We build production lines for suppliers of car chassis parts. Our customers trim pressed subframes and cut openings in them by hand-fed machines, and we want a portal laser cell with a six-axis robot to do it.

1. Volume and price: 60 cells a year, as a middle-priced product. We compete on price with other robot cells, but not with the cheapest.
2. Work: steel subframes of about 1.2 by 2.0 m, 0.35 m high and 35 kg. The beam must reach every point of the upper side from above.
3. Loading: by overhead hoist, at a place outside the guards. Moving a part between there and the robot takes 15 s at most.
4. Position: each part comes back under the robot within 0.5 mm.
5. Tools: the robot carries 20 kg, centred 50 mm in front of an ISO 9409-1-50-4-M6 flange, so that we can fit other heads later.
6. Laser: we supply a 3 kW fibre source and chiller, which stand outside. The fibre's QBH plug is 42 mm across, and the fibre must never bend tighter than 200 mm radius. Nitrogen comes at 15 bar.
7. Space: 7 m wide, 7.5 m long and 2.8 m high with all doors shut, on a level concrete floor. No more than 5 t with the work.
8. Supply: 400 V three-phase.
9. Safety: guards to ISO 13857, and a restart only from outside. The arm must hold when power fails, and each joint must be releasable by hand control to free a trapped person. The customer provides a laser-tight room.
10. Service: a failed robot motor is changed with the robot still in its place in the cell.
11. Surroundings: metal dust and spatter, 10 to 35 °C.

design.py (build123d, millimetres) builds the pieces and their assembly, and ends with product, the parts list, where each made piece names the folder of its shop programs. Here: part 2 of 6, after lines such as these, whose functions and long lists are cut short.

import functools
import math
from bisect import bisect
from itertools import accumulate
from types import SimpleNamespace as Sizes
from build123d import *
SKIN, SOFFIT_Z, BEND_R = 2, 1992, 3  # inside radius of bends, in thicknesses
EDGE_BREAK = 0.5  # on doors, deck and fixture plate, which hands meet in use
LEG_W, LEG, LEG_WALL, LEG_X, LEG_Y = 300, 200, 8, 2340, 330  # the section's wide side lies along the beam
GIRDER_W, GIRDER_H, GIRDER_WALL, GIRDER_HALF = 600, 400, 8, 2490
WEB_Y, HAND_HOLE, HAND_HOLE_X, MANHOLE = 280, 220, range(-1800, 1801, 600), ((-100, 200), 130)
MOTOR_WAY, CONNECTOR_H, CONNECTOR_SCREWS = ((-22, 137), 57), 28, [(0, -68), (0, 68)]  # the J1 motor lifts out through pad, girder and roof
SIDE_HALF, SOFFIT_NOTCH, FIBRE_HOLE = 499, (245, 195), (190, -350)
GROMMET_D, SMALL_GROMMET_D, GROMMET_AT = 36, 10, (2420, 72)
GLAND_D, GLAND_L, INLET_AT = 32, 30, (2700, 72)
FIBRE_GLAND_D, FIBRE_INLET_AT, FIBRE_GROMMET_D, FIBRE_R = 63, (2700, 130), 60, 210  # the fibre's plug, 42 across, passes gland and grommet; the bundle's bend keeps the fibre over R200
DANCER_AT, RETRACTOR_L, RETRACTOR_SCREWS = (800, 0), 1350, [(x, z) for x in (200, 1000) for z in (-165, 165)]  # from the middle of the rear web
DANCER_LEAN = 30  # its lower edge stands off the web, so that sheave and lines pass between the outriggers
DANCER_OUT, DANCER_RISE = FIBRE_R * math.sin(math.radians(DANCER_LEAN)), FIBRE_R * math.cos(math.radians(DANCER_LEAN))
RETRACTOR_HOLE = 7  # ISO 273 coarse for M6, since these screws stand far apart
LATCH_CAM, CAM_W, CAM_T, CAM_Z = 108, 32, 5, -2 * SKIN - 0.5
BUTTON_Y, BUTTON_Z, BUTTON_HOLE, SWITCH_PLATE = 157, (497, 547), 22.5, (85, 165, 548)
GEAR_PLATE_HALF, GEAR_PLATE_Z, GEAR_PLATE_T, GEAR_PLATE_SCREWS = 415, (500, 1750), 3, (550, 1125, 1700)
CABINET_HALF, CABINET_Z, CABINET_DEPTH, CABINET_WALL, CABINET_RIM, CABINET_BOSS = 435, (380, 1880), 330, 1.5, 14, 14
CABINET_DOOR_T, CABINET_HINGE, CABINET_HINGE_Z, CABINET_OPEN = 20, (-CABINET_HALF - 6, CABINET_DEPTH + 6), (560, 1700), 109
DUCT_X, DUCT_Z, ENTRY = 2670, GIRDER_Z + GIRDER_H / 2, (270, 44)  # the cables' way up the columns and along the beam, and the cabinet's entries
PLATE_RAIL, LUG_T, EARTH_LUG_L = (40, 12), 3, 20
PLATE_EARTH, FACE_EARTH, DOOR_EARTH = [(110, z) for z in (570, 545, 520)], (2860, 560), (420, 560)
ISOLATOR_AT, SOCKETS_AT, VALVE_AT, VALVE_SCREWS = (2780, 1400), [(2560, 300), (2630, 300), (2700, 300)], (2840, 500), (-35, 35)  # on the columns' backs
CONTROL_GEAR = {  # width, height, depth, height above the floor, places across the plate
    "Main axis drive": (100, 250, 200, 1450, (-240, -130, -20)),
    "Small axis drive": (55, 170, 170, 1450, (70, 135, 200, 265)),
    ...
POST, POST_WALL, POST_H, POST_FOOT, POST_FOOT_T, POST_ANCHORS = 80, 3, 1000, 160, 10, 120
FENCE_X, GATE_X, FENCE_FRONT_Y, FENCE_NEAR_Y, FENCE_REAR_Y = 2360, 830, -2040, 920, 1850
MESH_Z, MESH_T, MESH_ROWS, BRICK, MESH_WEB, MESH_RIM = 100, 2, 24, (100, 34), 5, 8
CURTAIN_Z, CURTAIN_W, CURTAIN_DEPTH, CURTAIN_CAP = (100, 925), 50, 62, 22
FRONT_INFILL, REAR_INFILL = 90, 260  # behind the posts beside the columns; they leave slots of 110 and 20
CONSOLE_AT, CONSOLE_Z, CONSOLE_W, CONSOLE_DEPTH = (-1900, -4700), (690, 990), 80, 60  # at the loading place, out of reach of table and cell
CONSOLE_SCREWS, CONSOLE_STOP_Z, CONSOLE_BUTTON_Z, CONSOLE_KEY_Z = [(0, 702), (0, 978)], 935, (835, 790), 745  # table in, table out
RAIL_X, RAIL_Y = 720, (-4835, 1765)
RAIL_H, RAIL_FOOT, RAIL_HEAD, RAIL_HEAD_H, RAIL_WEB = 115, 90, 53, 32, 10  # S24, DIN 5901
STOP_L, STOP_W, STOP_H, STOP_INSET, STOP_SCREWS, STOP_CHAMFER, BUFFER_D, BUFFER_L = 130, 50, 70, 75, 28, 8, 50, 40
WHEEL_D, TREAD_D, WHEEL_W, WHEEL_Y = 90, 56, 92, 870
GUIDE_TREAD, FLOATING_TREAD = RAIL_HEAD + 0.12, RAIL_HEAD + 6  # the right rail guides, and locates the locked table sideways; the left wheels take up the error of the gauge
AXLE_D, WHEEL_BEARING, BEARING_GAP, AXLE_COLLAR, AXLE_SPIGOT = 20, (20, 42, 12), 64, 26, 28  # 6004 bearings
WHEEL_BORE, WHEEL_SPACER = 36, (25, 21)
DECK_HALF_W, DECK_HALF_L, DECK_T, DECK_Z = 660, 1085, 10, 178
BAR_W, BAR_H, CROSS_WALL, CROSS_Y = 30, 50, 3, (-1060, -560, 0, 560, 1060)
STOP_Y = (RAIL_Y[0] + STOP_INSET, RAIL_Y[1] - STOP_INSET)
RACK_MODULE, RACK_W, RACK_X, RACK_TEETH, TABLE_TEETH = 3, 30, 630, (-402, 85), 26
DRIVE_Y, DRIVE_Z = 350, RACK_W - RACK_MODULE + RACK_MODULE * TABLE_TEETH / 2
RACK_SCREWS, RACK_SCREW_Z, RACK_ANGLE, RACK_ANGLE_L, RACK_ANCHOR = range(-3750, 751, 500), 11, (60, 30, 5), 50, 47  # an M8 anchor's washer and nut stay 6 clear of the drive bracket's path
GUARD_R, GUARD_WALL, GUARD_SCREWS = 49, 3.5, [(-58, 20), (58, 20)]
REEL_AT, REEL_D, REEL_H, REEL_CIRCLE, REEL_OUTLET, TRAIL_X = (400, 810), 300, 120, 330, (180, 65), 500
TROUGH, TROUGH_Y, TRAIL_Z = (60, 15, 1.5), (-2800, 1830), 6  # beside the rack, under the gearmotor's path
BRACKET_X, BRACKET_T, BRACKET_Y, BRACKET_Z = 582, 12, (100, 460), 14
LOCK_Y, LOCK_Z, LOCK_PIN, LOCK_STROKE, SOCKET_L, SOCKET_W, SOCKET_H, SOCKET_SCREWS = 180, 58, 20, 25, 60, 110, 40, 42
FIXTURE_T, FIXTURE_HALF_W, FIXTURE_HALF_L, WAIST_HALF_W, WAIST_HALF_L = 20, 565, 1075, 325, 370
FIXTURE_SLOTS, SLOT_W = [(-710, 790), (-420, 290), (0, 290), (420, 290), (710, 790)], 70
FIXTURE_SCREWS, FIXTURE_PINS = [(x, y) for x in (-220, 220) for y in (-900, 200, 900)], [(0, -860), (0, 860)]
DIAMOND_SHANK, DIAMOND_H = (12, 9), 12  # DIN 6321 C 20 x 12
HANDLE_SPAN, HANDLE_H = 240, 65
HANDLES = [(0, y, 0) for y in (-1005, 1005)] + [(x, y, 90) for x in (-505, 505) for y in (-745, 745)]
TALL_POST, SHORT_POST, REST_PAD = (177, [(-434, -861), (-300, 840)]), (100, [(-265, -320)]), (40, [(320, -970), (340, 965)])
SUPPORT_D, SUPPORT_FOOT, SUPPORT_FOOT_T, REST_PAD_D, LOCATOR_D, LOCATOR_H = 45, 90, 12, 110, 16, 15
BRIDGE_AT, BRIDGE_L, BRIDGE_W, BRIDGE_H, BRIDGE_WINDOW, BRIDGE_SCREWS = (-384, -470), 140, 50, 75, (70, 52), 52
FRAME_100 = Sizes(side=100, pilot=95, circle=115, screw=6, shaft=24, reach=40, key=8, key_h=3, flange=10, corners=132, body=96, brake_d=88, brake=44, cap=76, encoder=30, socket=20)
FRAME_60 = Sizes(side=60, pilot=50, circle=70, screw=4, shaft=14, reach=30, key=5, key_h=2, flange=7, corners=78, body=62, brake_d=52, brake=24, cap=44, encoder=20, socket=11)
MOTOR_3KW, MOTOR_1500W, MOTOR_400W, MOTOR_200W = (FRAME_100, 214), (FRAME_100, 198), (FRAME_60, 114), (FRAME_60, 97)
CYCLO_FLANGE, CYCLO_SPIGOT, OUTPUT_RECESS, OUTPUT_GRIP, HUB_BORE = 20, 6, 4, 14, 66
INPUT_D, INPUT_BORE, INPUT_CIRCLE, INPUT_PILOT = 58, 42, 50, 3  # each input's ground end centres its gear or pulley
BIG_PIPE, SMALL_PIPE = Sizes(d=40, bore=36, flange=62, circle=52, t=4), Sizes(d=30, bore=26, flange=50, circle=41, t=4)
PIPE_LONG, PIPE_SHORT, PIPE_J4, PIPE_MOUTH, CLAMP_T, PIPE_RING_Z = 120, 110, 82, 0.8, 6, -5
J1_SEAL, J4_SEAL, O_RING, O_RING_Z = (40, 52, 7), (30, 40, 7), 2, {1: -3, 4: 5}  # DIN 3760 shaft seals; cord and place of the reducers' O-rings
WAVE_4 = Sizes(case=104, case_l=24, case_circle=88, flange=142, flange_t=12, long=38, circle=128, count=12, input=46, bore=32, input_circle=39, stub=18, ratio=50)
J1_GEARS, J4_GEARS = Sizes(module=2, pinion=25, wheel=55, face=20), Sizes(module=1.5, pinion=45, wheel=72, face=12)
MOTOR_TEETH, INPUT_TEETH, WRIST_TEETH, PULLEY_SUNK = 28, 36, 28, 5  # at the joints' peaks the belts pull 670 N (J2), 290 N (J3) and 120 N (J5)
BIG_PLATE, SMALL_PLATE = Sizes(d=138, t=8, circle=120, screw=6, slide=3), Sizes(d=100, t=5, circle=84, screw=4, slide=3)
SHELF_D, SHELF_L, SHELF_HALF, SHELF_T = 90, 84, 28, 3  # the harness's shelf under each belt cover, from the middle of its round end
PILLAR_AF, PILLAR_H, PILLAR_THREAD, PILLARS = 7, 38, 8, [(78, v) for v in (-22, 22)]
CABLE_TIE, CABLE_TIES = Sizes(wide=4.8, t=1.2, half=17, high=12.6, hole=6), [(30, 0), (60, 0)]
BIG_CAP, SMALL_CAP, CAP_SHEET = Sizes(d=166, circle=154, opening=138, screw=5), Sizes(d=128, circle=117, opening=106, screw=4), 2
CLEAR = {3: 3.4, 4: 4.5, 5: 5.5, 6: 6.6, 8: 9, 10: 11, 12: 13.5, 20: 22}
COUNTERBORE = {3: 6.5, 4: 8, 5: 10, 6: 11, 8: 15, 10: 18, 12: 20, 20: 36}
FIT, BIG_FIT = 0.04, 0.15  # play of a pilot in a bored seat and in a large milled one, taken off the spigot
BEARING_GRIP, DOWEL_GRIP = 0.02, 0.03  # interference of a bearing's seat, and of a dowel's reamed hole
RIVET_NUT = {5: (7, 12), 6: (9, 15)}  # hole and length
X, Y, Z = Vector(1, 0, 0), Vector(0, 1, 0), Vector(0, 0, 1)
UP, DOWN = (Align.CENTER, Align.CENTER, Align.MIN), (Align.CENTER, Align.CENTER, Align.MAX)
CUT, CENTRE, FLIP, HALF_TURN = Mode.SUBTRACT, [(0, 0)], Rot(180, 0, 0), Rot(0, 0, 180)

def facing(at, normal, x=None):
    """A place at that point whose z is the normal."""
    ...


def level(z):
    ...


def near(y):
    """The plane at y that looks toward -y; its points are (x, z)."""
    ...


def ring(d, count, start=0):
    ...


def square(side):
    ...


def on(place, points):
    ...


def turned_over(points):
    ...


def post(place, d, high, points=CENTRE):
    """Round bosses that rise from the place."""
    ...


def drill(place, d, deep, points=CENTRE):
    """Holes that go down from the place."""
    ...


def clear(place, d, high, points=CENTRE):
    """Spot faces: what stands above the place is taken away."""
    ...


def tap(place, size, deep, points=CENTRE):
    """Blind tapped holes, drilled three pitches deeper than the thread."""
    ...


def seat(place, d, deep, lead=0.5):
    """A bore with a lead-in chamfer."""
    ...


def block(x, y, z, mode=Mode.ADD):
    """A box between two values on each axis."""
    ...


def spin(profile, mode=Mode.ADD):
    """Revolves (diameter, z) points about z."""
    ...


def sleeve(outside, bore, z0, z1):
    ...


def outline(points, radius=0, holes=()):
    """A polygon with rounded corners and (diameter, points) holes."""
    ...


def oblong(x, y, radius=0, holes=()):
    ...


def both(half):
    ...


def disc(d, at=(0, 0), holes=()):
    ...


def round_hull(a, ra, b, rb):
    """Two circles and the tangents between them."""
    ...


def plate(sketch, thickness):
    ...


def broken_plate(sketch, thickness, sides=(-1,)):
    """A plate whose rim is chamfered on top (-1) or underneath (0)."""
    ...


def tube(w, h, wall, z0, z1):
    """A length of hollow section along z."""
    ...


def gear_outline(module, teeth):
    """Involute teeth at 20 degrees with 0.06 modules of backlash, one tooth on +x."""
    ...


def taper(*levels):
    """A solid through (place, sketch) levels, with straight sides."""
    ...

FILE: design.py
def make_latch_handle():
    with BuildPart() as part:
        extrude(oblong(both(9), (-125, 12), 5).moved(level(9)), 6)
        post(level(CAM_Z), 11.9, 9 - CAM_Z)
        block((0, 10), both(2), (3.1, 5.9))
        block(both(4), both(4), (CAM_Z - CAM_T + 0.2, CAM_Z))
        drill(facing((0, 0, CAM_Z - CAM_T + 0.2), -Z), 5, 12)
    return part.part


def make_latch_cam():
    with BuildPart() as part:
        with BuildSketch():
            add(oblong((-LATCH_CAM, CAM_W / 2), both(CAM_W / 2), 12))
            RectangleRounded(8.2, 8.2, 0.2, mode=CUT)
        extrude(amount=CAM_T)
    return part.part


def make_switch_plate():
    w, h, z = SWITCH_PLATE
    return plate(oblong(both(w / 2), both(h / 2), 4, [(BUTTON_HOLE, [(0, b - z) for b in BUTTON_Z])]), SKIN)


def make_button(head):
    with BuildPart() as part:
        spin([(0, -45), (20, -45), (20, -14), (22, -14), (22, 0), (30, 0), (30, 7), (20, 7), (20, 11), (head, 11), (head, 17), (head - 8, 21), (0, 22)])
    return part.part


def make_ring_nut():
    return plate(disc(29, holes=[(22, CENTRE)]), 6)


def make_grommet(d=GROMMET_D):
    lip = d + min(1.5, 0.08 * d)
    with BuildPart() as part:
        spin([(d - 4, -2), (d, -2), (lip, -0.6), (lip, 0), (d, 0), (d, SKIN), (d + 6, SKIN), (d + 4, SKIN + 2), (d - 4, SKIN + 2)])
    return part.part


def make_cable_gland(d, bore, lines):
    """The lines are the (diameter, place) of the holes in its insert."""
    with BuildPart() as part:
        with BuildSketch():
            RegularPolygon(d / 2 + 2, 6, major_radius=False)
        extrude(amount=20)
        spin([(0, -11), (d, -11), (d, 0), (d + 2, 20), (d, GLAND_L - 4), (d - 7, GLAND_L), (0, GLAND_L)])
        clear(level(-11), bore, GLAND_L)
        for hole, at in lines:
            drill(level(GLAND_L), hole + 0.5, 11, [at])
    return part.part


def make_gland_nut(d):
    with BuildPart() as part:
        with BuildSketch():
            RegularPolygon(d / 2 + 4.5, 6, major_radius=False)
            Circle(d / 2, mode=CUT)
        extrude(amount=7)
    return part.part


def make_fibre_retractor():
    """A spring draws the dancer along its rail and keeps the lines taut; the saddle turns them down. Drawn at one setting."""
    (x, z), groove, middle = DANCER_AT, 2 * (FIBRE_R - 12), -FIBRE_HOLE[1] - WEB_Y - GIRDER_WALL
    saddle, sheave = (FIBRE_R - FIBRE_HOLE[0], z + DANCER_RISE - FIBRE_R), Pos(x, middle + DANCER_OUT, z) * Rot(DANCER_LEAN, 0, 0)
    with BuildPart() as part:
        extrude(oblong((-FIBRE_HOLE[0], RETRACTOR_L), both(180), 10).moved(near(15)), 3)
        post(near(15), 20, 15, RETRACTOR_SCREWS)
        drill(near(0), RETRACTOR_HOLE, 15, RETRACTOR_SCREWS)
        block((x - 350, RETRACTOR_L - 150), (15, 30), (z - 10, z + 10))
        post(near(45), 140, 30, [(RETRACTOR_L - 80, z)])  # spring drum
        post(near(middle + DANCER_OUT), 40, middle + DANCER_OUT - 30, [DANCER_AT])
        post(sheave * near(18), 2 * FIBRE_R + 16, 36)
        extrude(disc(2 * FIBRE_R + 30, holes=[(groove, CENTRE)]).moved(sheave * near(15)), 30, mode=CUT)
        with BuildSketch(near(middle + 18)):
            add(disc(groove, saddle, [(groove - 16, [saddle])]))
            add(oblong((saddle[0] - FIBRE_R, saddle[0] + 30), (saddle[1], saddle[1] + FIBRE_R)), mode=Mode.INTERSECT)
        extrude(amount=middle + 3)
    return part.part


def make_arm_connector():
    """A keyed, latched multipole plug and socket, at which the arm comes off the portal's wiring."""
    with BuildPart() as part:
        extrude(oblong(both(16), both(80), 4, [(CLEAR[6], CONNECTOR_SCREWS)]), CONNECTOR_H)
        extrude(oblong(both(14), both(42), 4), -20)
    return part.part


def make_isolator_handle():
    with BuildPart() as part:
        extrude(oblong(both(32), both(32), 6), 6)
        spin([(0, -14), (22, -14), (22, 0), (52, 0), (52, 14), (0, 14)])
        extrude(oblong(both(6), both(26), 4), 32)
    return part.part


def make_isolator():
    with BuildPart() as part:
        extrude(oblong(both(28), both(36), 4), 70)
        clear(level(0), 22, 14)
    return part.part


def make_panel_socket():
    with BuildPart() as part:
        spin([(0, -24), (20, -24), (20, -14), (22, -14), (22, 0), (28, 0), (28, 3), (23, 3), (23, 16), (18, 16), (18, 4), (0, 4)])
    return part.part


def make_gas_valve():
    """The inlet is below and the outlet above; the coil's socket is on the front."""
    with BuildPart() as part:
        extrude(oblong(both(22), both(45), 3), 44)
        post(level(44), 32, 40)
        post(near(60) * Pos(0, 22), 12, 120)
        clear(level(0), 5, 10, [(0, v) for v in VALVE_SCREWS])
    return part.part


def make_earth_lug():
    with BuildPart() as part:
        extrude(round_hull((0, 0), 5, (10, 0), 3), 1, dir=Z)
        post(facing((9, 0, 3.5), X), 6.5, EARTH_LUG_L - 9)
        clear(level(0), 5.3, 1)
    return part.part


def make_earth_lock_washer():
    return plate(disc(10, holes=[(5.3, CENTRE)]), 0.6)


GEAR_SCREWS = [(y, z + dz) for _, high, _, z, places in CONTROL_GEAR.values() for y in places for dz in both(high / 2 + 10)]


CABINET_X, CABINET_SCREWS = LEG_X + LEG_W / 2 + PLATE_RAIL[1], [(y, z) for y in both(LEG_Y) for z in GEAR_PLATE_SCREWS]


def cabinet_outline(inset=0):
    return oblong(both(CABINET_HALF - inset), (CABINET_Z[0] + inset, CABINET_Z[1] - inset), 3)


def make_cabinet():
    """Its back lies on z = 0. The rubber inserts that seal each lead in the two entry frames are left out."""
    (long, wide), middle = ENTRY, DUCT_X - CABINET_X
    with BuildPart() as part:
        extrude(cabinet_outline(), CABINET_DEPTH)
        extrude(cabinet_outline(CABINET_WALL).moved(level(CABINET_WALL)), CABINET_DEPTH - 2 * CABINET_WALL, mode=CUT)
        extrude(cabinet_outline(CABINET_RIM).moved(level(CABINET_WALL)), CABINET_DEPTH, mode=CUT)
        post(level(0), 24, CABINET_BOSS, CABINET_SCREWS)
        clear(level(0), CLEAR[6], CABINET_BOSS, CABINET_SCREWS)
        for z, out in zip(CABINET_Z, (-1, 1)):
            block(both(long / 2 + 12), (z, z + 17 * out), (middle - wide / 2 - 12, middle + wide / 2 + 12))
            block(both(long / 2), (z - 5 * out, z + 17 * out), (middle - wide / 2, middle + wide / 2), CUT)
        for z in CABINET_HINGE_Z:
            post(near(z) * Pos(*CABINET_HINGE), 10, 30)
            block((CABINET_HINGE[0] - 2, -CABINET_HALF), (z - 30, z), (CABINET_DEPTH - 20, CABINET_DEPTH - 1))
            block((CABINET_HINGE[0] - 2, CABINET_HINGE[0] + 2), (z - 30, z), (CABINET_DEPTH - 1, CABINET_HINGE[1]))
    return part.part


def make_cabinet_door():
    """It lies on the cabinet's rim with a foamed gasket, and has two key locks."""
    top = CABINET_DEPTH + CABINET_DOOR_T
    with BuildPart() as part:
        extrude(cabinet_outline().moved(level(CABINET_DEPTH)), CABINET_DOOR_T)
        extrude(cabinet_outline(CABINET_WALL).moved(level(CABINET_DEPTH + CABINET_WALL)), CABINET_DOOR_T - 2 * CABINET_WALL, mode=CUT)
        extrude(cabinet_outline(CABINET_RIM).moved(level(CABINET_DEPTH)), CABINET_WALL, mode=CUT)
        post(level(top), 28, 5, [(CABINET_HALF - 40, z) for z in CABINET_HINGE_Z])
        for z in CABINET_HINGE_Z:
            post(near(z + 30) * Pos(*CABINET_HINGE), 10, 30)
            block((CABINET_HINGE[0], -CABINET_HALF), (z, z + 30), (CABINET_HINGE[1], CABINET_HINGE[1] + 4))
    return part.part


def make_gear_plate():
    holes = [(CLEAR[6], CABINET_SCREWS), (RIVET_NUT[5][0], GEAR_SCREWS), (5, PLATE_EARTH)]
    return plate(oblong(both(GEAR_PLATE_HALF), GEAR_PLATE_Z, 5, holes), GEAR_PLATE_T)


def make_control_unit(name):
    """A unit for panel mounting: two lugs, a case with vents, and a terminal strip at the top and at the bottom."""
    wide, high, deep, *_ = CONTROL_GEAR[name]
    with BuildPart() as part:
        extrude(oblong(both(wide / 2), both(high / 2 + 18), 3, [(CLEAR[5], [(0, v) for v in both(high / 2 + 10)])]), LUG_T)
        block(both(wide / 2), both(high / 2), (LUG_T, deep))
        for side in (-1, 1):
            block((8, wide / 2 - 2), (side * high / 2, side * (high / 2 + 8)), (deep - 50, deep - 10))
            block((2 - wide / 2, -8), (side * high / 2, side * (high / 2 + 8)), (deep - 50, deep - 10))
        for v in range(-2, 3):
            block(both(wide / 3), (v * high / 8 - 2, v * high / 8 + 2), (deep - 2, deep), CUT)
    return part.part


# ================================================================ fence
def make_post():
    return tube(POST, POST, POST_WALL, POST_FOOT_T, POST_H - POST_WALL)


CURTAIN_SCREWS = [(0, CURTAIN_Z[0] + CURTAIN_CAP / 2), (0, CURTAIN_Z[1] - CURTAIN_CAP / 2)]


def make_curtain_post():
    with BuildPart() as part:
        add(make_post())
        drill(facing((POST / 2, 0, 0), X), RIVET_NUT[5][0], POST_WALL + 1, CURTAIN_SCREWS)
    return part.part


def make_console_post():
    with BuildPart() as part:
        add(make_post())
        drill(across(POST / 2), RIVET_NUT[5][0], POST_WALL + 1, CONSOLE_SCREWS)
    return part.part


def make_console():
    """A control station's case; its back lies on z = 0."""
    with BuildPart() as part:
        extrude(oblong(both(CONSOLE_W / 2), CONSOLE_Z, 6), CONSOLE_DEPTH)
        fillet(part.edges().group_by(Axis.Z)[-1], 3)
        post(near(CONSOLE_Z[0]) * Pos(22, 20), 18, 18)  # gland
        clear(level(0), CLEAR[5], CONSOLE_DEPTH, CONSOLE_SCREWS)
        clear(level(42), COUNTERBORE[5], CONSOLE_DEPTH, CONSOLE_SCREWS)
    return part.part


def make_console_button(head):
    with BuildPart() as part:
        spin([(0, 0), (30, 0), (30, 7), (20, 7), (20, 11), (head, 11), (head, 17), (head - 8, 21), (0, 22)])
    return part.part


def make_console_key():
    with BuildPart() as part:
        spin([(0, 0), (30, 0), (30, 7), (22, 9), (22, 16), (0, 16)])
        block(both(1), both(5), (8, 16), CUT)
    return part.part


def make_post_foot():
    return plate(oblong(both(POST_FOOT / 2), both(POST_FOOT / 2), 6, [(CLEAR[10], square(POST_ANCHORS)), (30, CENTRE)]), POST_FOOT_T)


def make_post_cap():
    return plate(oblong(both(POST / 2 - 1), both(POST / 2 - 1), 5), POST_WALL)


def mesh(centres):
    """A fence panel between posts at those centres, cut in a brick pattern."""
    half, (long, high), holes = (centres - POST) / 2, BRICK, []
    for row in range(MESH_ROWS):
        y = MESH_RIM + row * high
        for k in range(-10, 10):
            x0, x1 = max((k + row % 2 / 2) * long + MESH_WEB / 2, MESH_RIM - half), min((k + 1 + row % 2 / 2) * long - MESH_WEB / 2, half - MESH_RIM)
            if x1 - x0 > 8:
                holes.append(Wire.make_polygon([(x0, y), (x1, y), (x1, y + high - MESH_WEB), (x0, y + high - MESH_WEB)]))
    return plate(Face(oblong(both(half), (0, MESH_ROWS * high - MESH_WEB + 2 * MESH_RIM)).face().outer_wire(), holes), MESH_T)


def make_front_mesh():
    return mesh(-FENCE_FRONT_Y - FENCE_NEAR_Y)


def make_side_mesh():
    return mesh(FENCE_REAR_Y - FENCE_NEAR_Y)


def make_front_infill():
    return mesh(FRONT_INFILL + POST)


def make_rear_infill():
    return mesh(REAR_INFILL + POST)


def make_rear_mesh():
    return mesh(FENCE_X - GATE_X)


CURTAIN_L = CURTAIN_Z[1] - CURTAIN_Z[0] - 2 * CURTAIN_CAP


def make_light_curtain():
    with BuildPart() as part:
        extrude(oblong((2, CURTAIN_DEPTH - 2), both(CURTAIN_W / 2 - 1), 7), CURTAIN_L)
        block((CURTAIN_DEPTH - 5, CURTAIN_DEPTH), both(15), (15, CURTAIN_L - 15), CUT)
    return part.part


def make_curtain_window():
    with BuildPart() as part:
        block((CURTAIN_DEPTH - 5, CURTAIN_DEPTH - 2), both(15), (15, CURTAIN_L - 15))
    return part.part


def make_curtain_cap():
    with BuildPart() as part:
        extrude(oblong((0, CURTAIN_DEPTH), both(CURTAIN_W / 2), 8), CURTAIN_CAP / 2, both=True)
        drill(facing((CURTAIN_DEPTH, 0, 0), X), CLEAR[5], CURTAIN_DEPTH)
        clear(facing((42, 0, 0), X), COUNTERBORE[5], CURTAIN_DEPTH)
    return part.part


# ================================================================ rails and table
def make_rail():
    half = [(RAIL_FOOT / 2, 0), (RAIL_FOOT / 2, 7), (14, 15), (RAIL_WEB / 2, 24), (RAIL_WEB / 2, RAIL_H - RAIL_HEAD_H - 2), (RAIL_HEAD / 2, RAIL_H - RAIL_HEAD_H + 6), (RAIL_HEAD / 2, RAIL_H)]
    with BuildPart() as part:
        with BuildSketch(Plane.XZ.offset(-RAIL_Y[0])) as profile:
            Polygon(*half, *((-x, z) for x, z in half[::-1]), align=None)
            fillet(profile.vertices().group_by(Axis.Y)[-1], 10)
        extrude(amount=RAIL_Y[0] - RAIL_Y[1])
        drill(level(RAIL_H), 12, 22, [(0, y + dy) for y in STOP_Y for dy in both(STOP_SCREWS)])
        drill(facing((RAIL_WEB / 2, LOCK_Y, LOCK_Z), X), 8, RAIL_WEB, [(y, 0) for y in both(SOCKET_SCREWS)])
    return part.part


def make_end_stop():
    with BuildPart() as part:
        Box(STOP_L, STOP_W, STOP_H, align=UP)
        chamfer(part.edges().group_by(Axis.Z)[-1], STOP_CHAMFER)
        screws = [(x, 0) for x in both(STOP_SCREWS)]
        drill(level(STOP_H), CLEAR[12], STOP_H, screws)
        drill(level(STOP_H), COUNTERBORE[12], 16, screws)
        tap(facing((STOP_L / 2, 0, TREAD_D / 2), X), 10, 18)
    return part.part


def make_buffer():
    with BuildPart() as part:
        spin([(0, -15), (10, -15), (10, 0), (BUFFER_D, 0), (BUFFER_D, BUFFER_L - 5), (BUFFER_D - 10, BUFFER_L), (0, BUFFER_L)])
    return part.part


def make_rack():
    """Module 3, 30 x 30, with a tooth gap at y = 0."""
    m, flank, pitch, line = RACK_MODULE, math.tan(math.radians(20)), math.pi * RACK_MODULE, RACK_W - RACK_MODULE
    gap = [(-pitch / 4 - m * flank, m), (-pitch / 4 + 1.25 * m * flank, -1.25 * m), (pitch / 4 - 1.25 * m * flank, -1.25 * m), (pitch / 4 + m * flank, m)]
    y0, y1 = (RACK_TEETH[0] - 0.5) * pitch, (RACK_TEETH[1] + 0.5) * pitch
    teeth = [(k * pitch + y, line + z) for k in range(RACK_TEETH[0], RACK_TEETH[1] + 1) for y, z in gap]
    with BuildPart() as part:
        extrude(Face(Wire.make_polygon([(-RACK_W / 2, y, z) for y, z in [(y0, 0), (y0, RACK_W), *teeth, (y1, RACK_W), (y1, 0)]])), RACK_W, dir=X)
        drill(facing((-RACK_W / 2, 0, RACK_SCREW_Z), -X), 6, 14, [(y, 0) for y in RACK_SCREWS])
    return part.part


def make_rack_bracket():
    """It is shimmed on the floor to set the pinion's backlash."""
    w, h, wall = RACK_ANGLE
    with BuildPart() as part:
        extrude(outline([(0, 0), (w, 0), (w, wall), (wall, wall), (wall, h), (0, h)]), RACK_ANGLE_L / 2, both=True)
        drill(facing((0, RACK_SCREW_Z, 0), -X), CLEAR[6], wall)
        drill(facing((RACK_ANCHOR, 0, 0), -Y), CLEAR[8], wall)
    return part.part


def make_cable_trough():
    wide, high, wall = TROUGH
    with BuildPart() as part:
        block(both(wide / 2), TROUGH_Y, (0, high))
        block(both(wide / 2 - wall), TROUGH_Y, (wall, high), CUT)
    return part.part


REEL_SCREWS = [(REEL_AT[0] + u, REEL_AT[1] + v) for u, v in ring(REEL_CIRCLE, 3)]


def make_cable_reel():
    """It hangs under the deck at z = 0, pays out toward +y, and has its terminals toward -y."""
    outlet = TRAIL_X - REEL_AT[0], REEL_OUTLET[1] - DECK_Z + DECK_T
    with BuildPart() as part:
        post(level(-REEL_H), REEL_D, REEL_H)
        for lug in ring(REEL_CIRCLE, 3):
            extrude(round_hull(Vector(lug) * 0.8, 20, lug, 12), 8, dir=-Z)
        drill(level(0), CLEAR[6], 8, ring(REEL_CIRCLE, 3))
        block((outlet[0] - 20, outlet[0] + 20), (0, REEL_OUTLET[0]), (outlet[1] - 15, outlet[1] + 15))
        block((-60, 45), (-REEL_D / 2 - 15, 0), (5 - REEL_H, 50 - REEL_H))
    return part.part


def make_cable_anchor():
    with BuildPart() as part:
        extrude(oblong(both(35), both(15), 4, [(CLEAR[6], [(x, 0) for x in both(24)])]), 20)
        block(both(14), both(15), (1, 2 * TRAIL_Z - 1), CUT)
    return part.part


def make_diamond_pin():
    """Its head stands on z = 0, and is relieved along the table, so that the aluminium plate may grow on the steel deck."""
    d, long = DIAMOND_SHANK
    with BuildPart() as part:
        spin([(0, -long), (d - 1.2, -long), (d, 0.6 - long), (d, 0), (20, 0), (20, DIAMOND_H - 6), (17, DIAMOND_H), (0, DIAMOND_H)])
        with BuildSketch():
            Circle(11)
            Polygon((10.5, -2), (10.5, 2), (0, 8), (-10.5, 2), (-10.5, -2), (0, -8), align=None, mode=CUT)
        extrude(amount=DIAMOND_H, mode=CUT)
    return part.part


def deck_blank():
    return oblong(both(DECK_HALF_W), both(DECK_HALF_L), 3, [(10, FIXTURE_SCREWS), (20 - DOWEL_GRIP, FIXTURE_PINS[:1]), (DIAMOND_SHANK[0] - DOWEL_GRIP, FIXTURE_PINS[1:]), (6, REEL_SCREWS)])


def make_deck():
    return broken_plate(deck_blank(), DECK_T)


def make_side_bar():
    with BuildPart() as part:
        block(both(BAR_W / 2), both(BAR_H / 2), both(DECK_HALF_L))
        drill(facing((BAR_W / 2, 0, 0), X), AXLE_D, BAR_W, [(0, z) for z in both(WHEEL_Y)])
    return part.part


def make_cross_tube():
    return tube(BAR_H, BAR_H, CROSS_WALL, *both(DECK_HALF_W - BAR_W))


GEARBOX_PILOT, GEARBOX_CIRCLE, GEARBOX_SHAFT, LOCK_NOSE, LOCK_CIRCLE = 60, 75, 22, 34, 56


def make_drive_bracket():
    holes = [(d, [(y + u, z + v) for u, v in points]) for y, z, d, points in (
        (DRIVE_Y, DRIVE_Z, GEARBOX_PILOT + 0.3, CENTRE), (DRIVE_Y, DRIVE_Z, CLEAR[6], ring(GEARBOX_CIRCLE, 4, 45)), (DRIVE_Y, DRIVE_Z, 5, GUARD_SCREWS),
        (LOCK_Y, LOCK_Z, LOCK_NOSE + 0.3, CENTRE), (LOCK_Y, LOCK_Z, CLEAR[6], ring(LOCK_CIRCLE, 4, 45)), (LOCK_Y, LOCK_Z, 14, ring(2 * SOCKET_SCREWS, 2)))]
    return plate(oblong(BRACKET_Y, (BRACKET_Z, DECK_Z - DECK_T), 4, holes), BRACKET_T)


def make_gearmotor():
    """Planetary gearbox, servo motor, brake and encoder; its flange is at z = 0."""
    with BuildPart() as part:
        spin([(0, -95), (90, -95), (90, 0), (GEARBOX_PILOT, 0), (GEARBOX_PILOT, 8), (0, 8)])
        extrude(oblong(both(40), both(40), 10).moved(level(-95)), -125)
        post(level(-245), 64, 25)
        post(facing((0, 0, -200), X), 18, 52)
        post(facing((0, 0, -233), X), 14, 44)
        drill(level(8), GEARBOX_SHAFT + 0.1, 60)
        clear(level(-45), 50, 25)
        drill(level(0), 6, 14, ring(GEARBOX_CIRCLE, 4, 45))
    return part.part


def make_gearmotor_shaft():
    with BuildPart() as part:
        post(level(-50), GEARBOX_SHAFT - 0.02, 113)
        post(level(-44.95), 49, 24.9)
        block((0, GEARBOX_SHAFT / 2 + 2.5), both(2.99), (21, 61))
    return part.part


def pinion(module, teeth, face, hub, hub_l, bore, key, key_h):
    """Teeth from z = 0, the hub below them, with a keyway and a set screw opposite it."""
    with BuildPart() as part:
        extrude(gear_outline(module, teeth), face, dir=Z)
        spin([(0, 0), (0, -hub_l), (hub - 1, -hub_l), (hub, 0.5 - hub_l), (hub, 0)])
        seat(facing((0, 0, -hub_l), -Z), bore, face + hub_l)
        block((0, bore / 2 + key_h + 0.3), both(key / 2), (-hub_l, face), CUT)
        drill(facing((-hub / 2, 0, -hub_l / 2), -X), 5, hub / 2)
    return part.part


TABLE_PINION, J1_PINION, J4_PINION = (RACK_MODULE, TABLE_TEETH, RACK_W, 44, 14, GEARBOX_SHAFT, 6, 2.5), (J1_GEARS.module, J1_GEARS.pinion, J1_GEARS.face, 42, 12, FRAME_100.shaft, FRAME_100.key, FRAME_100.key_h), (J4_GEARS.module, J4_GEARS.pinion, J4_GEARS.face, 30, 8, FRAME_60.shaft, FRAME_60.key, FRAME_60.key_h)


def make_table_pinion():
    return pinion(*TABLE_PINION)

def make_pinion_guard():
    """A hood that stands on the drive bracket and straddles the rack, 4 clear of it."""
    rack, skirt = RACK_X - RACK_W / 2 - BRACKET_X - BRACKET_T, 10 - DRIVE_Z
    with BuildPart() as part:
        for r, high, mode in ((GUARD_R, rack + RACK_W + 4 + GUARD_WALL, Mode.ADD), (GUARD_R - GUARD_WALL, rack + RACK_W + 4, CUT)):
            with BuildSketch():
                Circle(r)
                add(oblong(both(r), (skirt, 0)))
            extrude(amount=high, mode=mode)
        for u, v in GUARD_SCREWS:
            extrude(oblong((u / 2, u + math.copysign(8, u)), (v - 8, v + 8), 3), 8, dir=Z)
        clear(level(0), 2 * (GUARD_R - GUARD_WALL), 8)
        clear(level(0), CLEAR[5], 8, GUARD_SCREWS)
        block(both(GUARD_R), (skirt, RACK_W + 4 - DRIVE_Z), (rack - 13, rack + RACK_W + 4), CUT)
    return part.part


LOCK_TIP = RAIL_X - RAIL_WEB / 2 - SOCKET_L + LOCK_STROKE - 5 - BRACKET_X


def make_lock_solenoid():
    with BuildPart() as part:
        extrude(oblong(both(28), both(28), 6), -110)
        post(level(0), LOCK_NOSE, LOCK_TIP - LOCK_STROKE - 6)
        post(facing((0, 0, -95), X), 12, 36)
        clear(level(-60), LOCK_PIN, 200)
        clear(level(-70 - LOCK_STROKE), 36, 40 + LOCK_STROKE)
        drill(level(0), 6, 14, ring(LOCK_CIRCLE, 4, 45))
    return part.part


def make_lock_pin():
    with BuildPart() as part:
        spin([(0, -70), (35.8, -70), (35.8, -30), (LOCK_PIN - 0.06, -30), (LOCK_PIN - 0.06, LOCK_TIP - 8), (LOCK_PIN - 4, LOCK_TIP), (0, LOCK_TIP)])
    return part.part


def make_lock_socket():
    with BuildPart() as part:
        Box(SOCKET_W, SOCKET_H, SOCKET_L, align=UP)
        screws = [(x, 0) for x in both(SOCKET_SCREWS)]
        seat(level(SOCKET_L), LOCK_PIN, SOCKET_L, 1)
        drill(level(SOCKET_L), CLEAR[8], SOCKET_L, screws)
        drill(level(SOCKET_L), COUNTERBORE[8], 10, screws)
    return part.part


def make_wheel(tread=GUIDE_TREAD):
    """A spool that runs on the rail's head; z = 0 is its inner face."""
    bearing, outer, cheek = WHEEL_BEARING[1] - BEARING_GRIP, WHEEL_BEARING[2] + BEARING_GAP, (WHEEL_W - tread) / 2
    with BuildPart() as part:
        spin([(bearing + 1, 0), (WHEEL_D - 4, 0), (WHEEL_D, 2), (WHEEL_D, cheek), (TREAD_D, cheek), (TREAD_D, WHEEL_W - cheek), (WHEEL_D, WHEEL_W - cheek), (WHEEL_D, WHEEL_W - 2), (WHEEL_D - 4, WHEEL_W),
              (bearing + 1, WHEEL_W), (bearing, WHEEL_W - 0.5), (bearing, outer), (WHEEL_BORE, outer), (WHEEL_BORE, WHEEL_BEARING[2]), (bearing, WHEEL_BEARING[2]), (bearing, 0.5)])
    return part.part


def make_floating_wheel():
    return make_wheel(FLOATING_TREAD)


AXLE_STANDOFF, AXLE_JOURNAL = RAIL_X - WHEEL_W / 2 - DECK_HALF_W, 2 * WHEEL_BEARING[2] + BEARING_GAP - 0.5


def make_axle():
    """z = 0 is the side bar's outer face."""
    spigot, end = AXLE_D - 0.02, AXLE_STANDOFF + AXLE_JOURNAL
    with BuildPart() as part:
        spin([(0, -AXLE_SPIGOT), (spigot - 1, -AXLE_SPIGOT), (spigot, 0.5 - AXLE_SPIGOT), (spigot, 0), (AXLE_COLLAR, 0), (AXLE_COLLAR, AXLE_STANDOFF), (AXLE_D, AXLE_STANDOFF), (AXLE_D, end - 0.5), (AXLE_D - 1, end), (0, end)])
        tap(level(end), 8, 18)
        tap(facing((0, 0, -AXLE_SPIGOT), -Z), 8, 18)
    return part.part


def make_wheel_spacer():
    return plate(disc(WHEEL_SPACER[0], holes=[(WHEEL_SPACER[1], CENTRE)]), BEARING_GAP)


def make_end_washer():
    return plate(disc(AXLE_COLLAR, holes=[(CLEAR[8], CENTRE)]), 3)


def handle_screws():
    return [(x + u * math.cos(math.radians(a)), y + u * math.sin(math.radians(a))) for x, y, a in HANDLES for u in both(HANDLE_SPAN / 2)]


SUPPORT_SCREWS = TALL_POST[1] + SHORT_POST[1] + REST_PAD[1] + [(BRIDGE_AT[0] + x, BRIDGE_AT[1]) for x in both(BRIDGE_SCREWS)]


def countersink(place, size, deep, points):
    """Holes for ISO 10642 screws."""
    drill(place, CLEAR[size], deep, points)
    with Locations(*on(place, points)):
        Cone(size / 2, 1.12 * size, 0.62 * size, align=DOWN, mode=CUT)


def fixture_blank():
    quarter = [(WAIST_HALF_W, WAIST_HALF_L), (FIXTURE_HALF_W, WAIST_HALF_L), (FIXTURE_HALF_W, FIXTURE_HALF_L)]
    half = turned_over(quarter[::-1]) + quarter
    with BuildSketch() as sketch:
        Polygon(*half, *((-x, -y) for x, y in half), align=None)
        fillet([v for v in sketch.vertices() if abs(v.Y) < FIXTURE_HALF_L - 1], 90)
        fillet([v for v in sketch.vertices() if abs(v.Y) > FIXTURE_HALF_L - 1], 30)
        for y, long in FIXTURE_SLOTS:
            with Locations((0, y)):
                SlotOverall(long, SLOT_W, mode=CUT)
    return sketch.sketch


def make_fixture_plate():
    with BuildPart() as part:
        extrude(fixture_blank(), FIXTURE_T, dir=Z)
        chamfer(part.edges().group_by(Axis.Z)[-1], EDGE_BREAK)
        countersink(level(FIXTURE_T), 10, FIXTURE_T, FIXTURE_SCREWS)
        countersink(FLIP, 10, FIXTURE_T, turned_over(SUPPORT_SCREWS))
        drill(level(FIXTURE_T), 8, FIXTURE_T, handle_screws())
        drill(level(FIXTURE_T), 20.05, FIXTURE_T, FIXTURE_PINS)
    return part.part


def make_handle():
    half = HANDLE_SPAN / 2
    with BuildPart() as part:
        with BuildSketch(Plane.XZ) as side:
            Polygon((-half - 25, 0), (22 - half, 0), (22 - half, HANDLE_H - 14), (half - 22, HANDLE_H - 14), (half - 22, 0), (half + 25, 0), (half + 20, 30), (half - 5, HANDLE_H), (5 - half, HANDLE_H), (-half - 20, 30), align=None)
            fillet([v for v in side.vertices() if v.Y > 1], 10)
        extrude(amount=15, both=True)
        drill(level(HANDLE_H), CLEAR[8], HANDLE_H, [(x, 0) for x in both(half)])
        clear(level(15), COUNTERBORE[8], HANDLE_H, [(x, 0) for x in both(half)])
    return part.part


def support_profile(high, d=SUPPORT_D, foot=SUPPORT_FOOT):
    """(diameter, z) from the locating pin down to the foot."""
    pin = [(LOCATOR_D - 6, high + LOCATOR_H), (LOCATOR_D - 0.2, high + LOCATOR_H - 5), (LOCATOR_D - 0.2, high), (d - 2, high), (d, high - 1)]
    return pin + ([(d, SUPPORT_FOOT_T), (foot - 2, SUPPORT_FOOT_T), (foot, SUPPORT_FOOT_T - 1)] if foot > d else []) + [(foot, 0)]


def support(profile):
    with BuildPart() as part:
        spin([(0, profile[0][1]), *profile, (0, 0)])
        tap(FLIP, 10, 19)
    return part.part


def make_tall_post():
    return support(support_profile(TALL_POST[0]))


def make_short_post():
    return support(support_profile(SHORT_POST[0]))


def make_rest_pad():
    return support(support_profile(REST_PAD[0], REST_PAD_D, REST_PAD_D))


def bridge_window():
    return oblong(both(BRIDGE_WINDOW[0] / 2), (-20, BRIDGE_WINDOW[1]), 11)


def make_bridge():
    with BuildPart() as part:
        Box(BRIDGE_L, BRIDGE_W, BRIDGE_H, align=UP)
        extrude(bridge_window().moved(near(0)), BRIDGE_W, both=True, mode=CUT)
        tap(FLIP, 10, 19, [(x, 0) for x in both(BRIDGE_SCREWS)])
    return part.part


def make_subframe():
    """The work: a car's subframe, as it lies on the fixture."""
    front = [(-610, -900), (-470, -990), (-330, -920), (-190, -700), (140, -720), (400, -660), (470, -450), (380, -250), (330, 100), (380, 480), (-260, 480), (-190, 150), (-290, -200), (-540, -480), (-500, -740)]
    rear = [(-290, 430), (330, 400), (540, 600), (560, 900), (430, 1020), (-180, 1010), (-380, 860)]
    limb = lambda *rows: Solid.make_loft([oblong(both(w / 2), both(h / 2), 12).face().outer_wire().moved(facing(at, Y)) for at, w, h in rows])
    bowl = lambda z, long, wide: Wire([Edge.make_ellipse(long, wide)]).moved(Pos(-260, -480, z) * Rot(0, 0, 15))
    (tall, posts), (short, stubs), (low, pads) = TALL_POST, SHORT_POST, REST_PAD
    with BuildPart() as part:
        slab = plate(outline(front, 70), 52).moved(level(238))
        add(slab.solid().fillet(18, slab.edges().filter_by(Plane.XY)))
        loop = plate(outline(rear, 90), 112).moved(level(206))
        add(loop.solid().fillet(24, loop.edges().filter_by(Plane.XY)))
        extrude(outline(rear, 90).moved(level(258) * Pos(14, 6)), 5)  # the weld flange
        spine = plate(outline([(-120, -560), (380, -600), (330, -100), (300, 470), (-150, 470)], 80), 150).moved(level(175))
        add(spine.solid().fillet(40, spine.edges().filter_by(Plane.XY)))
        add(Solid.make_loft([bowl(short, 150, 175), bowl(150, 230, 205), bowl(250, 285, 225)]))
        add(limb(((*pads[0], low + 32), 66, 58), ((318, -880, low + 50), 72, 66), ((305, -740, 170), 90, 100), ((290, -600, 240), 110, 110)))
        add(limb(((150, 640, 225), 330, 60), ((250, 800, 165), 200, 110), ((335, 950, low + 45), 70, 80)))
        add(taper((level(280), oblong((-290, -90), (180, 340), 30)), (level(350), oblong((-240, -140), (215, 305), 25)), (level(385), oblong((-260, -130), (225, 295), 20))))
        add(taper((level(280), oblong((-270, -150), (-90, -10), 15)), (level(325), oblong((-230, -200), (-70, -30), 8)), (level(345), oblong((-300, -180), (-80, -20), 8))))
        with Locations(facing((330, -540, 200), (1, -0.4, -0.2), (0.4, 1, 0))):
            Cone(95, 62, 170, align=UP)
        drill(facing((330, -540, 200), (1, -0.4, -0.2), (0.4, 1, 0)) * level(171), 70, 60)
        with Locations(*on(level(tall), posts)):
            Cone(48, 72, 75, align=UP)
        post(level(low), 74, 66, pads)
        post(level(BRIDGE_H), 84, 60, [BRIDGE_AT])
        post(level(short), 50, 60, stubs)
        extrude(oblong((-130, 330), (590, 860), 110).moved(level(250)), 200, mode=CUT)
        extrude(oblong((-40, 200), (-420, -180), 70).moved(level(100)), 300, mode=CUT)
        drill(level(400), 90, 135, [(-440, -840), (-330, -520), (-150, -620), (120, 330)])
        clear(level(tall), LOCATOR_D, LOCATOR_H + 5, posts[:1])  # a hole and a slot locate it; the other pins stand free
        with BuildSketch(Pos(*posts[1], tall)):
            SlotOverall(LOCATOR_D + 8, LOCATOR_D, rotation=90)
        extrude(amount=LOCATOR_H + 5, mode=CUT)
        for high, spots in (SHORT_POST, REST_PAD):
            clear(level(high), LOCATOR_D + 6, LOCATOR_H + 5, spots)
    return part.part


# ================================================================ bought drive units
def socket_heights(motor):
    frame, long = motor
    return frame.encoder + frame.brake / 2 - long, frame.encoder - frame.socket / 2 - long


def motor_section(frame, corners):
    with BuildSketch() as sketch:
        Rectangle(frame.side, frame.side)
        Circle(corners / 2, mode=Mode.INTERSECT)
    return sketch.sketch


def make_stator(motor):
    """The motor's housing with its winding; the flange is at z = 0 and the shaft points to +z."""
    frame, long = motor
    stack = long - frame.brake - frame.encoder
    with BuildPart() as part:
        extrude(motor_section(frame, frame.corners), -frame.flange)
        extrude(motor_section(frame, frame.body), -stack)
        post(level(0), frame.pilot - FIT, 3)
        drill(level(3), frame.shaft + 0.04, long)
        clear(level(8 - stack), 0.55 * frame.side, stack - 8 - frame.flange - 4)
        drill(level(0), CLEAR[frame.screw], frame.flange, ring(frame.circle, 4, 45))
    return part.part


def make_rotor(motor):
    frame, long = motor
    stack = long - frame.brake - frame.encoder
    with BuildPart() as part:
        post(level(8 - long), frame.shaft - 0.02, long - 8 + frame.reach)
        post(level(8.05 - stack), 0.55 * frame.side - 1, stack - 12.1 - frame.flange)
        post(level(-stack - frame.brake / 2 - 2), 0.7 * frame.brake_d, 4)  # brake disc
        post(level(10 - long), 0.6 * frame.cap, 2)  # code disc
        block((0, frame.shaft / 2 + frame.key_h), both(frame.key / 2 - 0.01), (10, frame.reach - 2))  # DIN 6885 key
    return part.part


def make_brake(motor):
    frame, long = motor
    middle = socket_heights(motor)[0]
    with BuildPart() as part:
        sleeve(frame.brake_d, frame.shaft + 1, middle - frame.brake / 2, middle + frame.brake / 2)
        clear(level(middle - 2.3), 0.7 * frame.brake_d + 2, 4.6)
        post(facing((frame.brake_d / 2 - 3, 0, middle), X), frame.socket, (frame.side - frame.brake_d) / 2 + 3)  # power and brake socket
    return part.part


def make_encoder(motor):
    frame, long = motor
    with BuildPart() as part:
        spin([(0, -long), (frame.cap - 6, -long), (frame.cap, 3 - long), (frame.cap, frame.encoder - long), (frame.cap - 8, frame.encoder - long), (frame.cap - 8, 5 - long), (0, 5 - long)])
        if motor != MOTOR_200W:  # the J6 motor has one hybrid socket, which looks straight up the trunnion's bore
            post(facing((frame.cap / 2 - 3, 0, socket_heights(motor)[1]), X), frame.socket - 2, 8)
    return part.part


def ring_groove(d, z, inside=False):
    """For an O-ring that a bore of d squeezes by a fifth; inside a bore, for one that a pipe of d squeezes."""
    root, mouth, half = (d + 1.6 * O_RING, d - 1, 0.65 * O_RING) if inside else (d - 1.6 * O_RING, d + 1, 0.65 * O_RING)
    spin([(root, z - half), (mouth, z - half), (mouth, z + half), (root, z + half)], CUT)


def make_shaft_seal(size):
    """Its back lies on z = 0, and its lip faces the grease."""
    shaft, d, wide = size
    with BuildPart() as part:
        spin([(shaft + 1.5, 0), (d + 0.2, 0), (d + 0.2, wide), (d - 2.4, wide), (d - 2.4, 1.6), (shaft + 3.6, 1.6), (shaft + 3.6, wide - 1), (shaft + 1.5, wide - 1), (shaft - 0.4, wide - 2.5), (shaft + 1.5, 2.5)])
    return part.part


def make_cyclo_case(unit):
    """Hollow cycloidal reducer: its seat is at z = 0, the output toward +z."""
    with BuildPart() as part:
        spin([(INPUT_D + 0.1, -CYCLO_SPIGOT), (unit.pilot - 1, -CYCLO_SPIGOT), (unit.pilot - BIG_FIT, 0.5 - CYCLO_SPIGOT), (unit.pilot - BIG_FIT, 0), (unit.d, 0), (unit.d, CYCLO_FLANGE), (unit.pilot, CYCLO_FLANGE),
              (unit.pilot, unit.long - 6), (unit.out - 0.05, unit.long - 6), (unit.out - 0.05, 30), (unit.out + 9, 30), (unit.out + 9, 16), (unit.out - 0.05, 16), (unit.out - 0.05, 0), (INPUT_D + 0.1, 0)])
        drill(level(CYCLO_FLANGE), CLEAR[unit.screw], CYCLO_FLANGE, ring(unit.circle, unit.count, unit.start))
        ring_groove(unit.pilot, O_RING_Z[1])
    return part.part


def make_cyclo_output(unit):
    with BuildPart() as part:
        spin([(INPUT_D + 0.1, 1), (unit.out - BIG_FIT, 1), (unit.out - BIG_FIT, 16.05), (unit.out + 8, 16.05), (unit.out + 8, 29.95), (unit.out - BIG_FIT, 29.95), (unit.out - BIG_FIT, unit.long - 0.5), (unit.out - 1, unit.long),
              (BIG_PIPE.d, unit.long), (BIG_PIPE.d, unit.long - 12), (INPUT_D + 0.1, unit.long - 12), (INPUT_D + 0.1, 24), (INPUT_D + 15, 24), (INPUT_D + 15, 8), (INPUT_D + 0.1, 8)])
        drill(level(unit.long), unit.out_screw, 19, ring(unit.out_circle, unit.out_count))
        drill(level(unit.long), 4, 9, ring(BIG_PIPE.circle, 4, 45))
        ring_groove(BIG_PIPE.d - 0.1, unit.long + PIPE_RING_Z, inside=True)
    return part.part


def input_pilot(d, bore, stub):
    """The end of a hollow input, which goes into its gear or pulley."""
    end = -stub - INPUT_PILOT
    return [(bore, -stub), (d - FIT / 2, -stub), (d - FIT / 2, end + 0.3), (d - 0.6, end), (bore, end)]


def make_cyclo_input(unit):
    with BuildPart() as part:
        sleeve(INPUT_D, INPUT_BORE, -unit.stub, unit.long - 13)
        sleeve(INPUT_D + 14, INPUT_BORE, 8.05, 23.95)
        spin(input_pilot(INPUT_D, INPUT_BORE, unit.stub))
        drill(facing((0, 0, -unit.stub - INPUT_PILOT), -Z), 4, 12, ring(INPUT_CIRCLE, 6))
    return part.part


def make_j4_case():
    w = WAVE_4
    with BuildPart() as part:
        spin([(w.input + 0.1, 0), (w.case - 1, 0), (w.case - BIG_FIT, 0.5), (w.case - BIG_FIT, w.case_l), (70, w.case_l), (70, 20), (76, 20), (76, 12), (70, 12), (70, 5), (w.input + 0.1, 5)])
        drill(FLIP, 5, 12, ring(w.case_circle, 8))
        ring_groove(w.case, O_RING_Z[4])
    return part.part


def make_j4_output():
    w = WAVE_4
    with BuildPart() as part:
        spin([(w.input + 0.1, 6), (69.9, 6), (69.9, 12.05), (75, 12.05), (75, 19.95), (69.9, 19.95), (69.9, w.long - w.flange_t), (w.flange - BIG_FIT, w.long - w.flange_t), (w.flange - BIG_FIT, w.long - 0.5), (w.flange - 1, w.long),
              (SMALL_PIPE.d, w.long), (SMALL_PIPE.d, w.long - 10), (w.input + 0.1, w.long - 10), (w.input + 0.1, 20), (58, 20), (58, 10), (w.input + 0.1, 10)])
        drill(level(w.long), CLEAR[5], w.flange_t, ring(w.circle, w.count, 15))
        drill(level(w.long), 4, 8, ring(SMALL_PIPE.circle, 4, 45))
        ring_groove(SMALL_PIPE.d - 0.1, w.long + PIPE_RING_Z, inside=True)
    return part.part


def make_j4_input():
    w = WAVE_4
    with BuildPart() as part:
        sleeve(w.input, w.bore, -w.stub, w.long - 11)
        sleeve(57, w.bore, 10.05, 19.95)
        spin(input_pilot(w.input, w.bore, w.stub))
        drill(facing((0, 0, -w.stub - INPUT_PILOT), -Z), 3, 10, ring(w.input_circle, 6))
    return part.part


def make_wave_case(w, screws):
    """Strain-wave unit of the wrist: z = 0 is its flange's input side. The spigot at J6 shares one bore with the motor's."""
    race, pilot = w.out + 6, FRAME_60.pilot - FIT / 2
    with BuildPart() as part:
        spin([(24.1, 0), (w.flange, 0), (w.flange, w.flange_t), (w.body - FIT, w.flange_t), (w.body - FIT, w.case_l - 0.5), (w.body - 1, w.case_l), (w.out + 0.06, w.case_l), (w.out + 0.06, 22), (race, 22), (race, 14), (w.out + 0.06, 14), (w.out + 0.06, 4), (24.1, 4)])
        if w.spigot:
            spin([(24.1, 0), (pilot, 0), (pilot, 0.5 - w.spigot), (pilot - 1, -w.spigot), (24.1, -w.spigot)])
        drill(level(w.flange_t), CLEAR[4], w.flange_t, screws)
    return part.part


def make_wave_output(w):
    with BuildPart() as part:
        spin([(w.generator, 5), (w.out - FIT, 5), (w.out - FIT, 14.05), (w.out + 5, 14.05), (w.out + 5, 21.95), (w.out - FIT, 21.95), (w.out - FIT, w.long - 0.5), (w.out - 1, w.long), (0, w.long), (0, 21), (24.1, 21), (24.1, 14), (w.generator, 14)])
        drill(level(w.long), w.out_screw, 11, ring(w.out_circle, 8, 22.5))
    return part.part


def make_wave_input(w, with_shaft):
    """The wave generator: with a keyed shaft for a pulley, or bored for the motor's."""
    f = FRAME_60
    with BuildPart() as part:
        post(level(0), 24, 20.5)
        post(level(4.05), w.generator - 0.1, 9.9)
        if with_shaft:
            post(level(-17), f.shaft - 0.02, 17)
            block((0, f.shaft / 2 + f.key_h), both(f.key / 2 - 0.01), (-16, -5))
        else:
            clear(level(0), f.shaft, 21)
            block((0, f.shaft / 2 + f.key_h + 0.3), both(f.key / 2), (0, 21), CUT)
    return part.part


def pulley_d(belt, teeth):
    return teeth * belt.pitch / math.pi - 2 * belt.line


def make_pulley(belt, teeth, frame=None, flanged=True):
    """A stock HTD pulley from z = 0: keyed for a shaft of that frame, or drilled for a hollow input. The driven ones have no flanges, so that the belt slides on."""
    d = pulley_d(belt, teeth)
    with BuildPart() as part:
        with BuildSketch():
            Circle(d / 2)
            with PolarLocations(d / 2 - 0.4 * belt.groove, teeth):
                Circle(belt.groove, mode=CUT)
        extrude(amount=belt.face)
        if frame:
            for z in (0, belt.face - 1) if flanged else ():
                post(level(z), d + 5, 1)
            clear(level(0), frame.shaft, belt.face)
            block((0, frame.shaft / 2 + frame.key_h + 0.3), both(frame.key / 2), (0, belt.face), CUT)
            drill(facing((-d / 2 - 1, 0, belt.face / 2), -X), 5, d / 2)
        else:
            clear(level(0), INPUT_BORE, belt.face)
            clear(level(0), CLEAR[4], belt.face, ring(INPUT_CIRCLE, 6))
            seat(FLIP, INPUT_D, INPUT_PILOT)
            drill(level(belt.face), INPUT_CIRCLE + 10, PULLEY_SUNK)  # the screws' heads lie sunk, clear of the harness
    return part.part


def make_belt(belt, teeth_a, teeth_b, centres):
    """Drawn without its teeth, round pulleys at the origin and at x = centres."""
    a, b = pulley_d(belt, teeth_a) / 2, pulley_d(belt, teeth_b) / 2
    with BuildPart() as part:
        with BuildSketch(Plane.XY.offset((belt.face - belt.width) / 2)):
            add(round_hull((0, 0), a + belt.back, (centres, 0), b + belt.back))
            add(round_hull((0, 0), a, (centres, 0), b), mode=CUT)
        extrude(amount=belt.width)
    return part.part


def make_bearing_ring(size, outer, split):
    bore, d, wide = size
    return plate(disc(d, holes=[(split + 0.05, CENTRE)]) if outer else disc(split, holes=[(bore, CENTRE)]), wide)


# ================================================================ drive parts that the maker makes
def make_j1_pinion():
    return pinion(*J1_PINION)


def make_j4_pinion():
    return pinion(*J4_PINION)


def centre_gear(gears, bore, pilot, circle, screw, sunk):
    with BuildPart() as part:
        extrude(gear_outline(gears.module, gears.wheel), gears.face, dir=Z)
        seat(level(gears.face), bore, gears.face)
        seat(FLIP, pilot, INPUT_PILOT)
        drill(level(gears.face), CLEAR[screw], gears.face, ring(circle, 6))
        if sunk:
            drill(level(gears.face), circle + 10, sunk)
    return part.part


J1_WHEEL, J4_WHEEL = (J1_GEARS, INPUT_BORE, INPUT_D, INPUT_CIRCLE, 4, 0), (J4_GEARS, WAVE_4.bore, WAVE_4.input, WAVE_4.input_circle, 3, 4)


def make_j1_centre_gear():
    return centre_gear(*J1_WHEEL)


def make_j4_centre_gear():
    return centre_gear(*J4_WHEEL)


def pipe_profile(pipe, long):
    """Outside, as (diameter, z) from the free end to the flange, which lies on z = 0."""
    return [(pipe.d - 1, -long), (pipe.d - 0.1, 0.5 - long), (pipe.d - 0.1, 0), (pipe.flange, 0), (pipe.flange, pipe.t)]


def cable_pipe(pipe, long):
    with BuildPart() as part:
        spin([(pipe.bore, PIPE_MOUTH - long), (pipe.bore + 2 * PIPE_MOUTH, -long), *pipe_profile(pipe, long), (pipe.bore + 2, pipe.t), (pipe.bore, pipe.t - 1)])
        drill(level(pipe.t), CLEAR[4], pipe.t, ring(pipe.circle, 4, 45))
    return part.part


def make_long_pipe():
    return cable_pipe(BIG_PIPE, PIPE_LONG)


def make_short_pipe():
    return cable_pipe(BIG_PIPE, PIPE_SHORT)


def make_j4_pipe():
    return cable_pipe(SMALL_PIPE, PIPE_J4)


def make_pipe_clamp(pipe=BIG_PIPE):
    """It lies on a pipe's flange. The harness turns freely in its round lip, so that the twist spreads into the next link; the plugs' modules pass it one by one."""
    with BuildPart() as part:
        extrude(disc(pipe.flange, holes=[(CLEAR[4], ring(pipe.circle, 4, 45)), (pipe.bore - 2, CENTRE)]), CLAMP_T)
        fillet([e for e in part.edges().filter_by(GeomType.CIRCLE) if abs(e.radius - pipe.bore / 2 + 1) < 0.01], 1.5)
    return part.part


def make_j4_pipe_clamp():
    return make_pipe_clamp(SMALL_PIPE)


def make_harness_shelf():
    """The harness is tied down on it, clear of the pulleys and the belt; its slack lies inside the links. Tumbling rounds the edges."""
    with BuildPart() as part:
        with BuildSketch() as sketch:
            add(oblong((0, SHELF_L), both(SHELF_HALF)))
            Circle(SHELF_D / 2)
            fillet(sketch.vertices(), 4)
            with Locations(*PILLARS):
                Circle(CLEAR[4] / 2, mode=CUT)
            with Locations(*CABLE_TIES), GridLocations(0, 2 * CABLE_TIE.half + CABLE_TIE.t, 1, 2):
                Circle(CABLE_TIE.hole / 2, mode=CUT)
        extrude(amount=SHELF_T)
    return part.part


def make_shelf_pillar():
    with BuildPart() as part:
        with BuildSketch():
            RegularPolygon(PILLAR_AF / 2, 6, major_radius=False)
        extrude(amount=PILLAR_H)
        spin([(0, -PILLAR_THREAD), (3, -PILLAR_THREAD), (4, 0.5 - PILLAR_THREAD), (4, 0), (0, 0)])
        drill(level(PILLAR_H), 4, PILLAR_THREAD)
    return part.part


def make_cable_tie():
    """Drawn shut round the shelf and the harness, which runs along x on z = 0."""
    half, high, t, wide = CABLE_TIE.half, CABLE_TIE.high, CABLE_TIE.t, CABLE_TIE.wide
    with BuildPart() as part:
        with BuildSketch(Plane.YZ):
            add(oblong(both(half + t), (-SHELF_T - t, high + t), 2 + t))
            add(oblong(both(half), (-SHELF_T, high), 2), mode=CUT)
        extrude(amount=wide / 2, both=True)
        block(both(wide / 2 + t), (half, half + 5), (3, 9))  # head
    return part.part


def motor_plate(size, frame):
    """Slotted along x to tension the belt."""
    with BuildPart() as part:
        with BuildSketch():
            add(disc(size.d, holes=[(frame.pilot + 0.3, CENTRE), (frame.screw, ring(frame.circle, 4, 45))]))
            with Locations(*ring(size.circle, 4)):
                SlotOverall(CLEAR[size.screw] + size.slide, CLEAR[size.screw], mode=CUT)
        extrude(amount=size.t)
    return part.part


def make_big_motor_plate():
    return motor_plate(BIG_PLATE, FRAME_100)


def make_small_motor_plate():
    return motor_plate(SMALL_PLATE, FRAME_60)


def round_cap(cap, *more):
    return plate(disc(cap.d, holes=[(CLEAR[cap.screw], ring(cap.circle, 4, 45)), *more]), CAP_SHEET)


def make_big_cap():
    return round_cap(BIG_CAP)


def make_arm_hatch():
    return round_cap(SMALL_CAP)


def make_small_cap():
    return round_cap(SMALL_CAP, (CLEAR[6], CENTRE))


HOSE_EYE = 75


def make_hose_eye():
    """It carries the fibre, the hoses and the head's lead, along x. Its upper half swings open, so that they are laid in with their plugs on."""
    with BuildPart() as part:
        spin([(0, -10), (6, -10), (6, 0), (22, 0), (22, 4), (12, 6), (12, HOSE_EYE - 17), (0, HOSE_EYE - 17)])
        extrude(disc(42, (0, HOSE_EYE), [(32, [(0, HOSE_EYE)])]).moved(across(0)), 7, both=True)
        post(across(-7), 9, 14, [(23, HOSE_EYE)])  # hinge
        block(both(5), (-25, -20), (HOSE_EYE - 7, HOSE_EYE + 7))  # catch
        block(both(7), (-22, -15), (HOSE_EYE - 0.2, HOSE_EYE + 0.2), CUT)
    return part.part


# ================================================================ features that the links share
# Zero marks: a pair lines up across each joint, with J2 hanging plumb and the other joints at their middles.
# They give each motor's turn after a belt, motor or cell is changed; the nozzle's sensor then finds the rest on the fixture's pins.
MARK_D, MARK_DEPTH = 3, 2.5
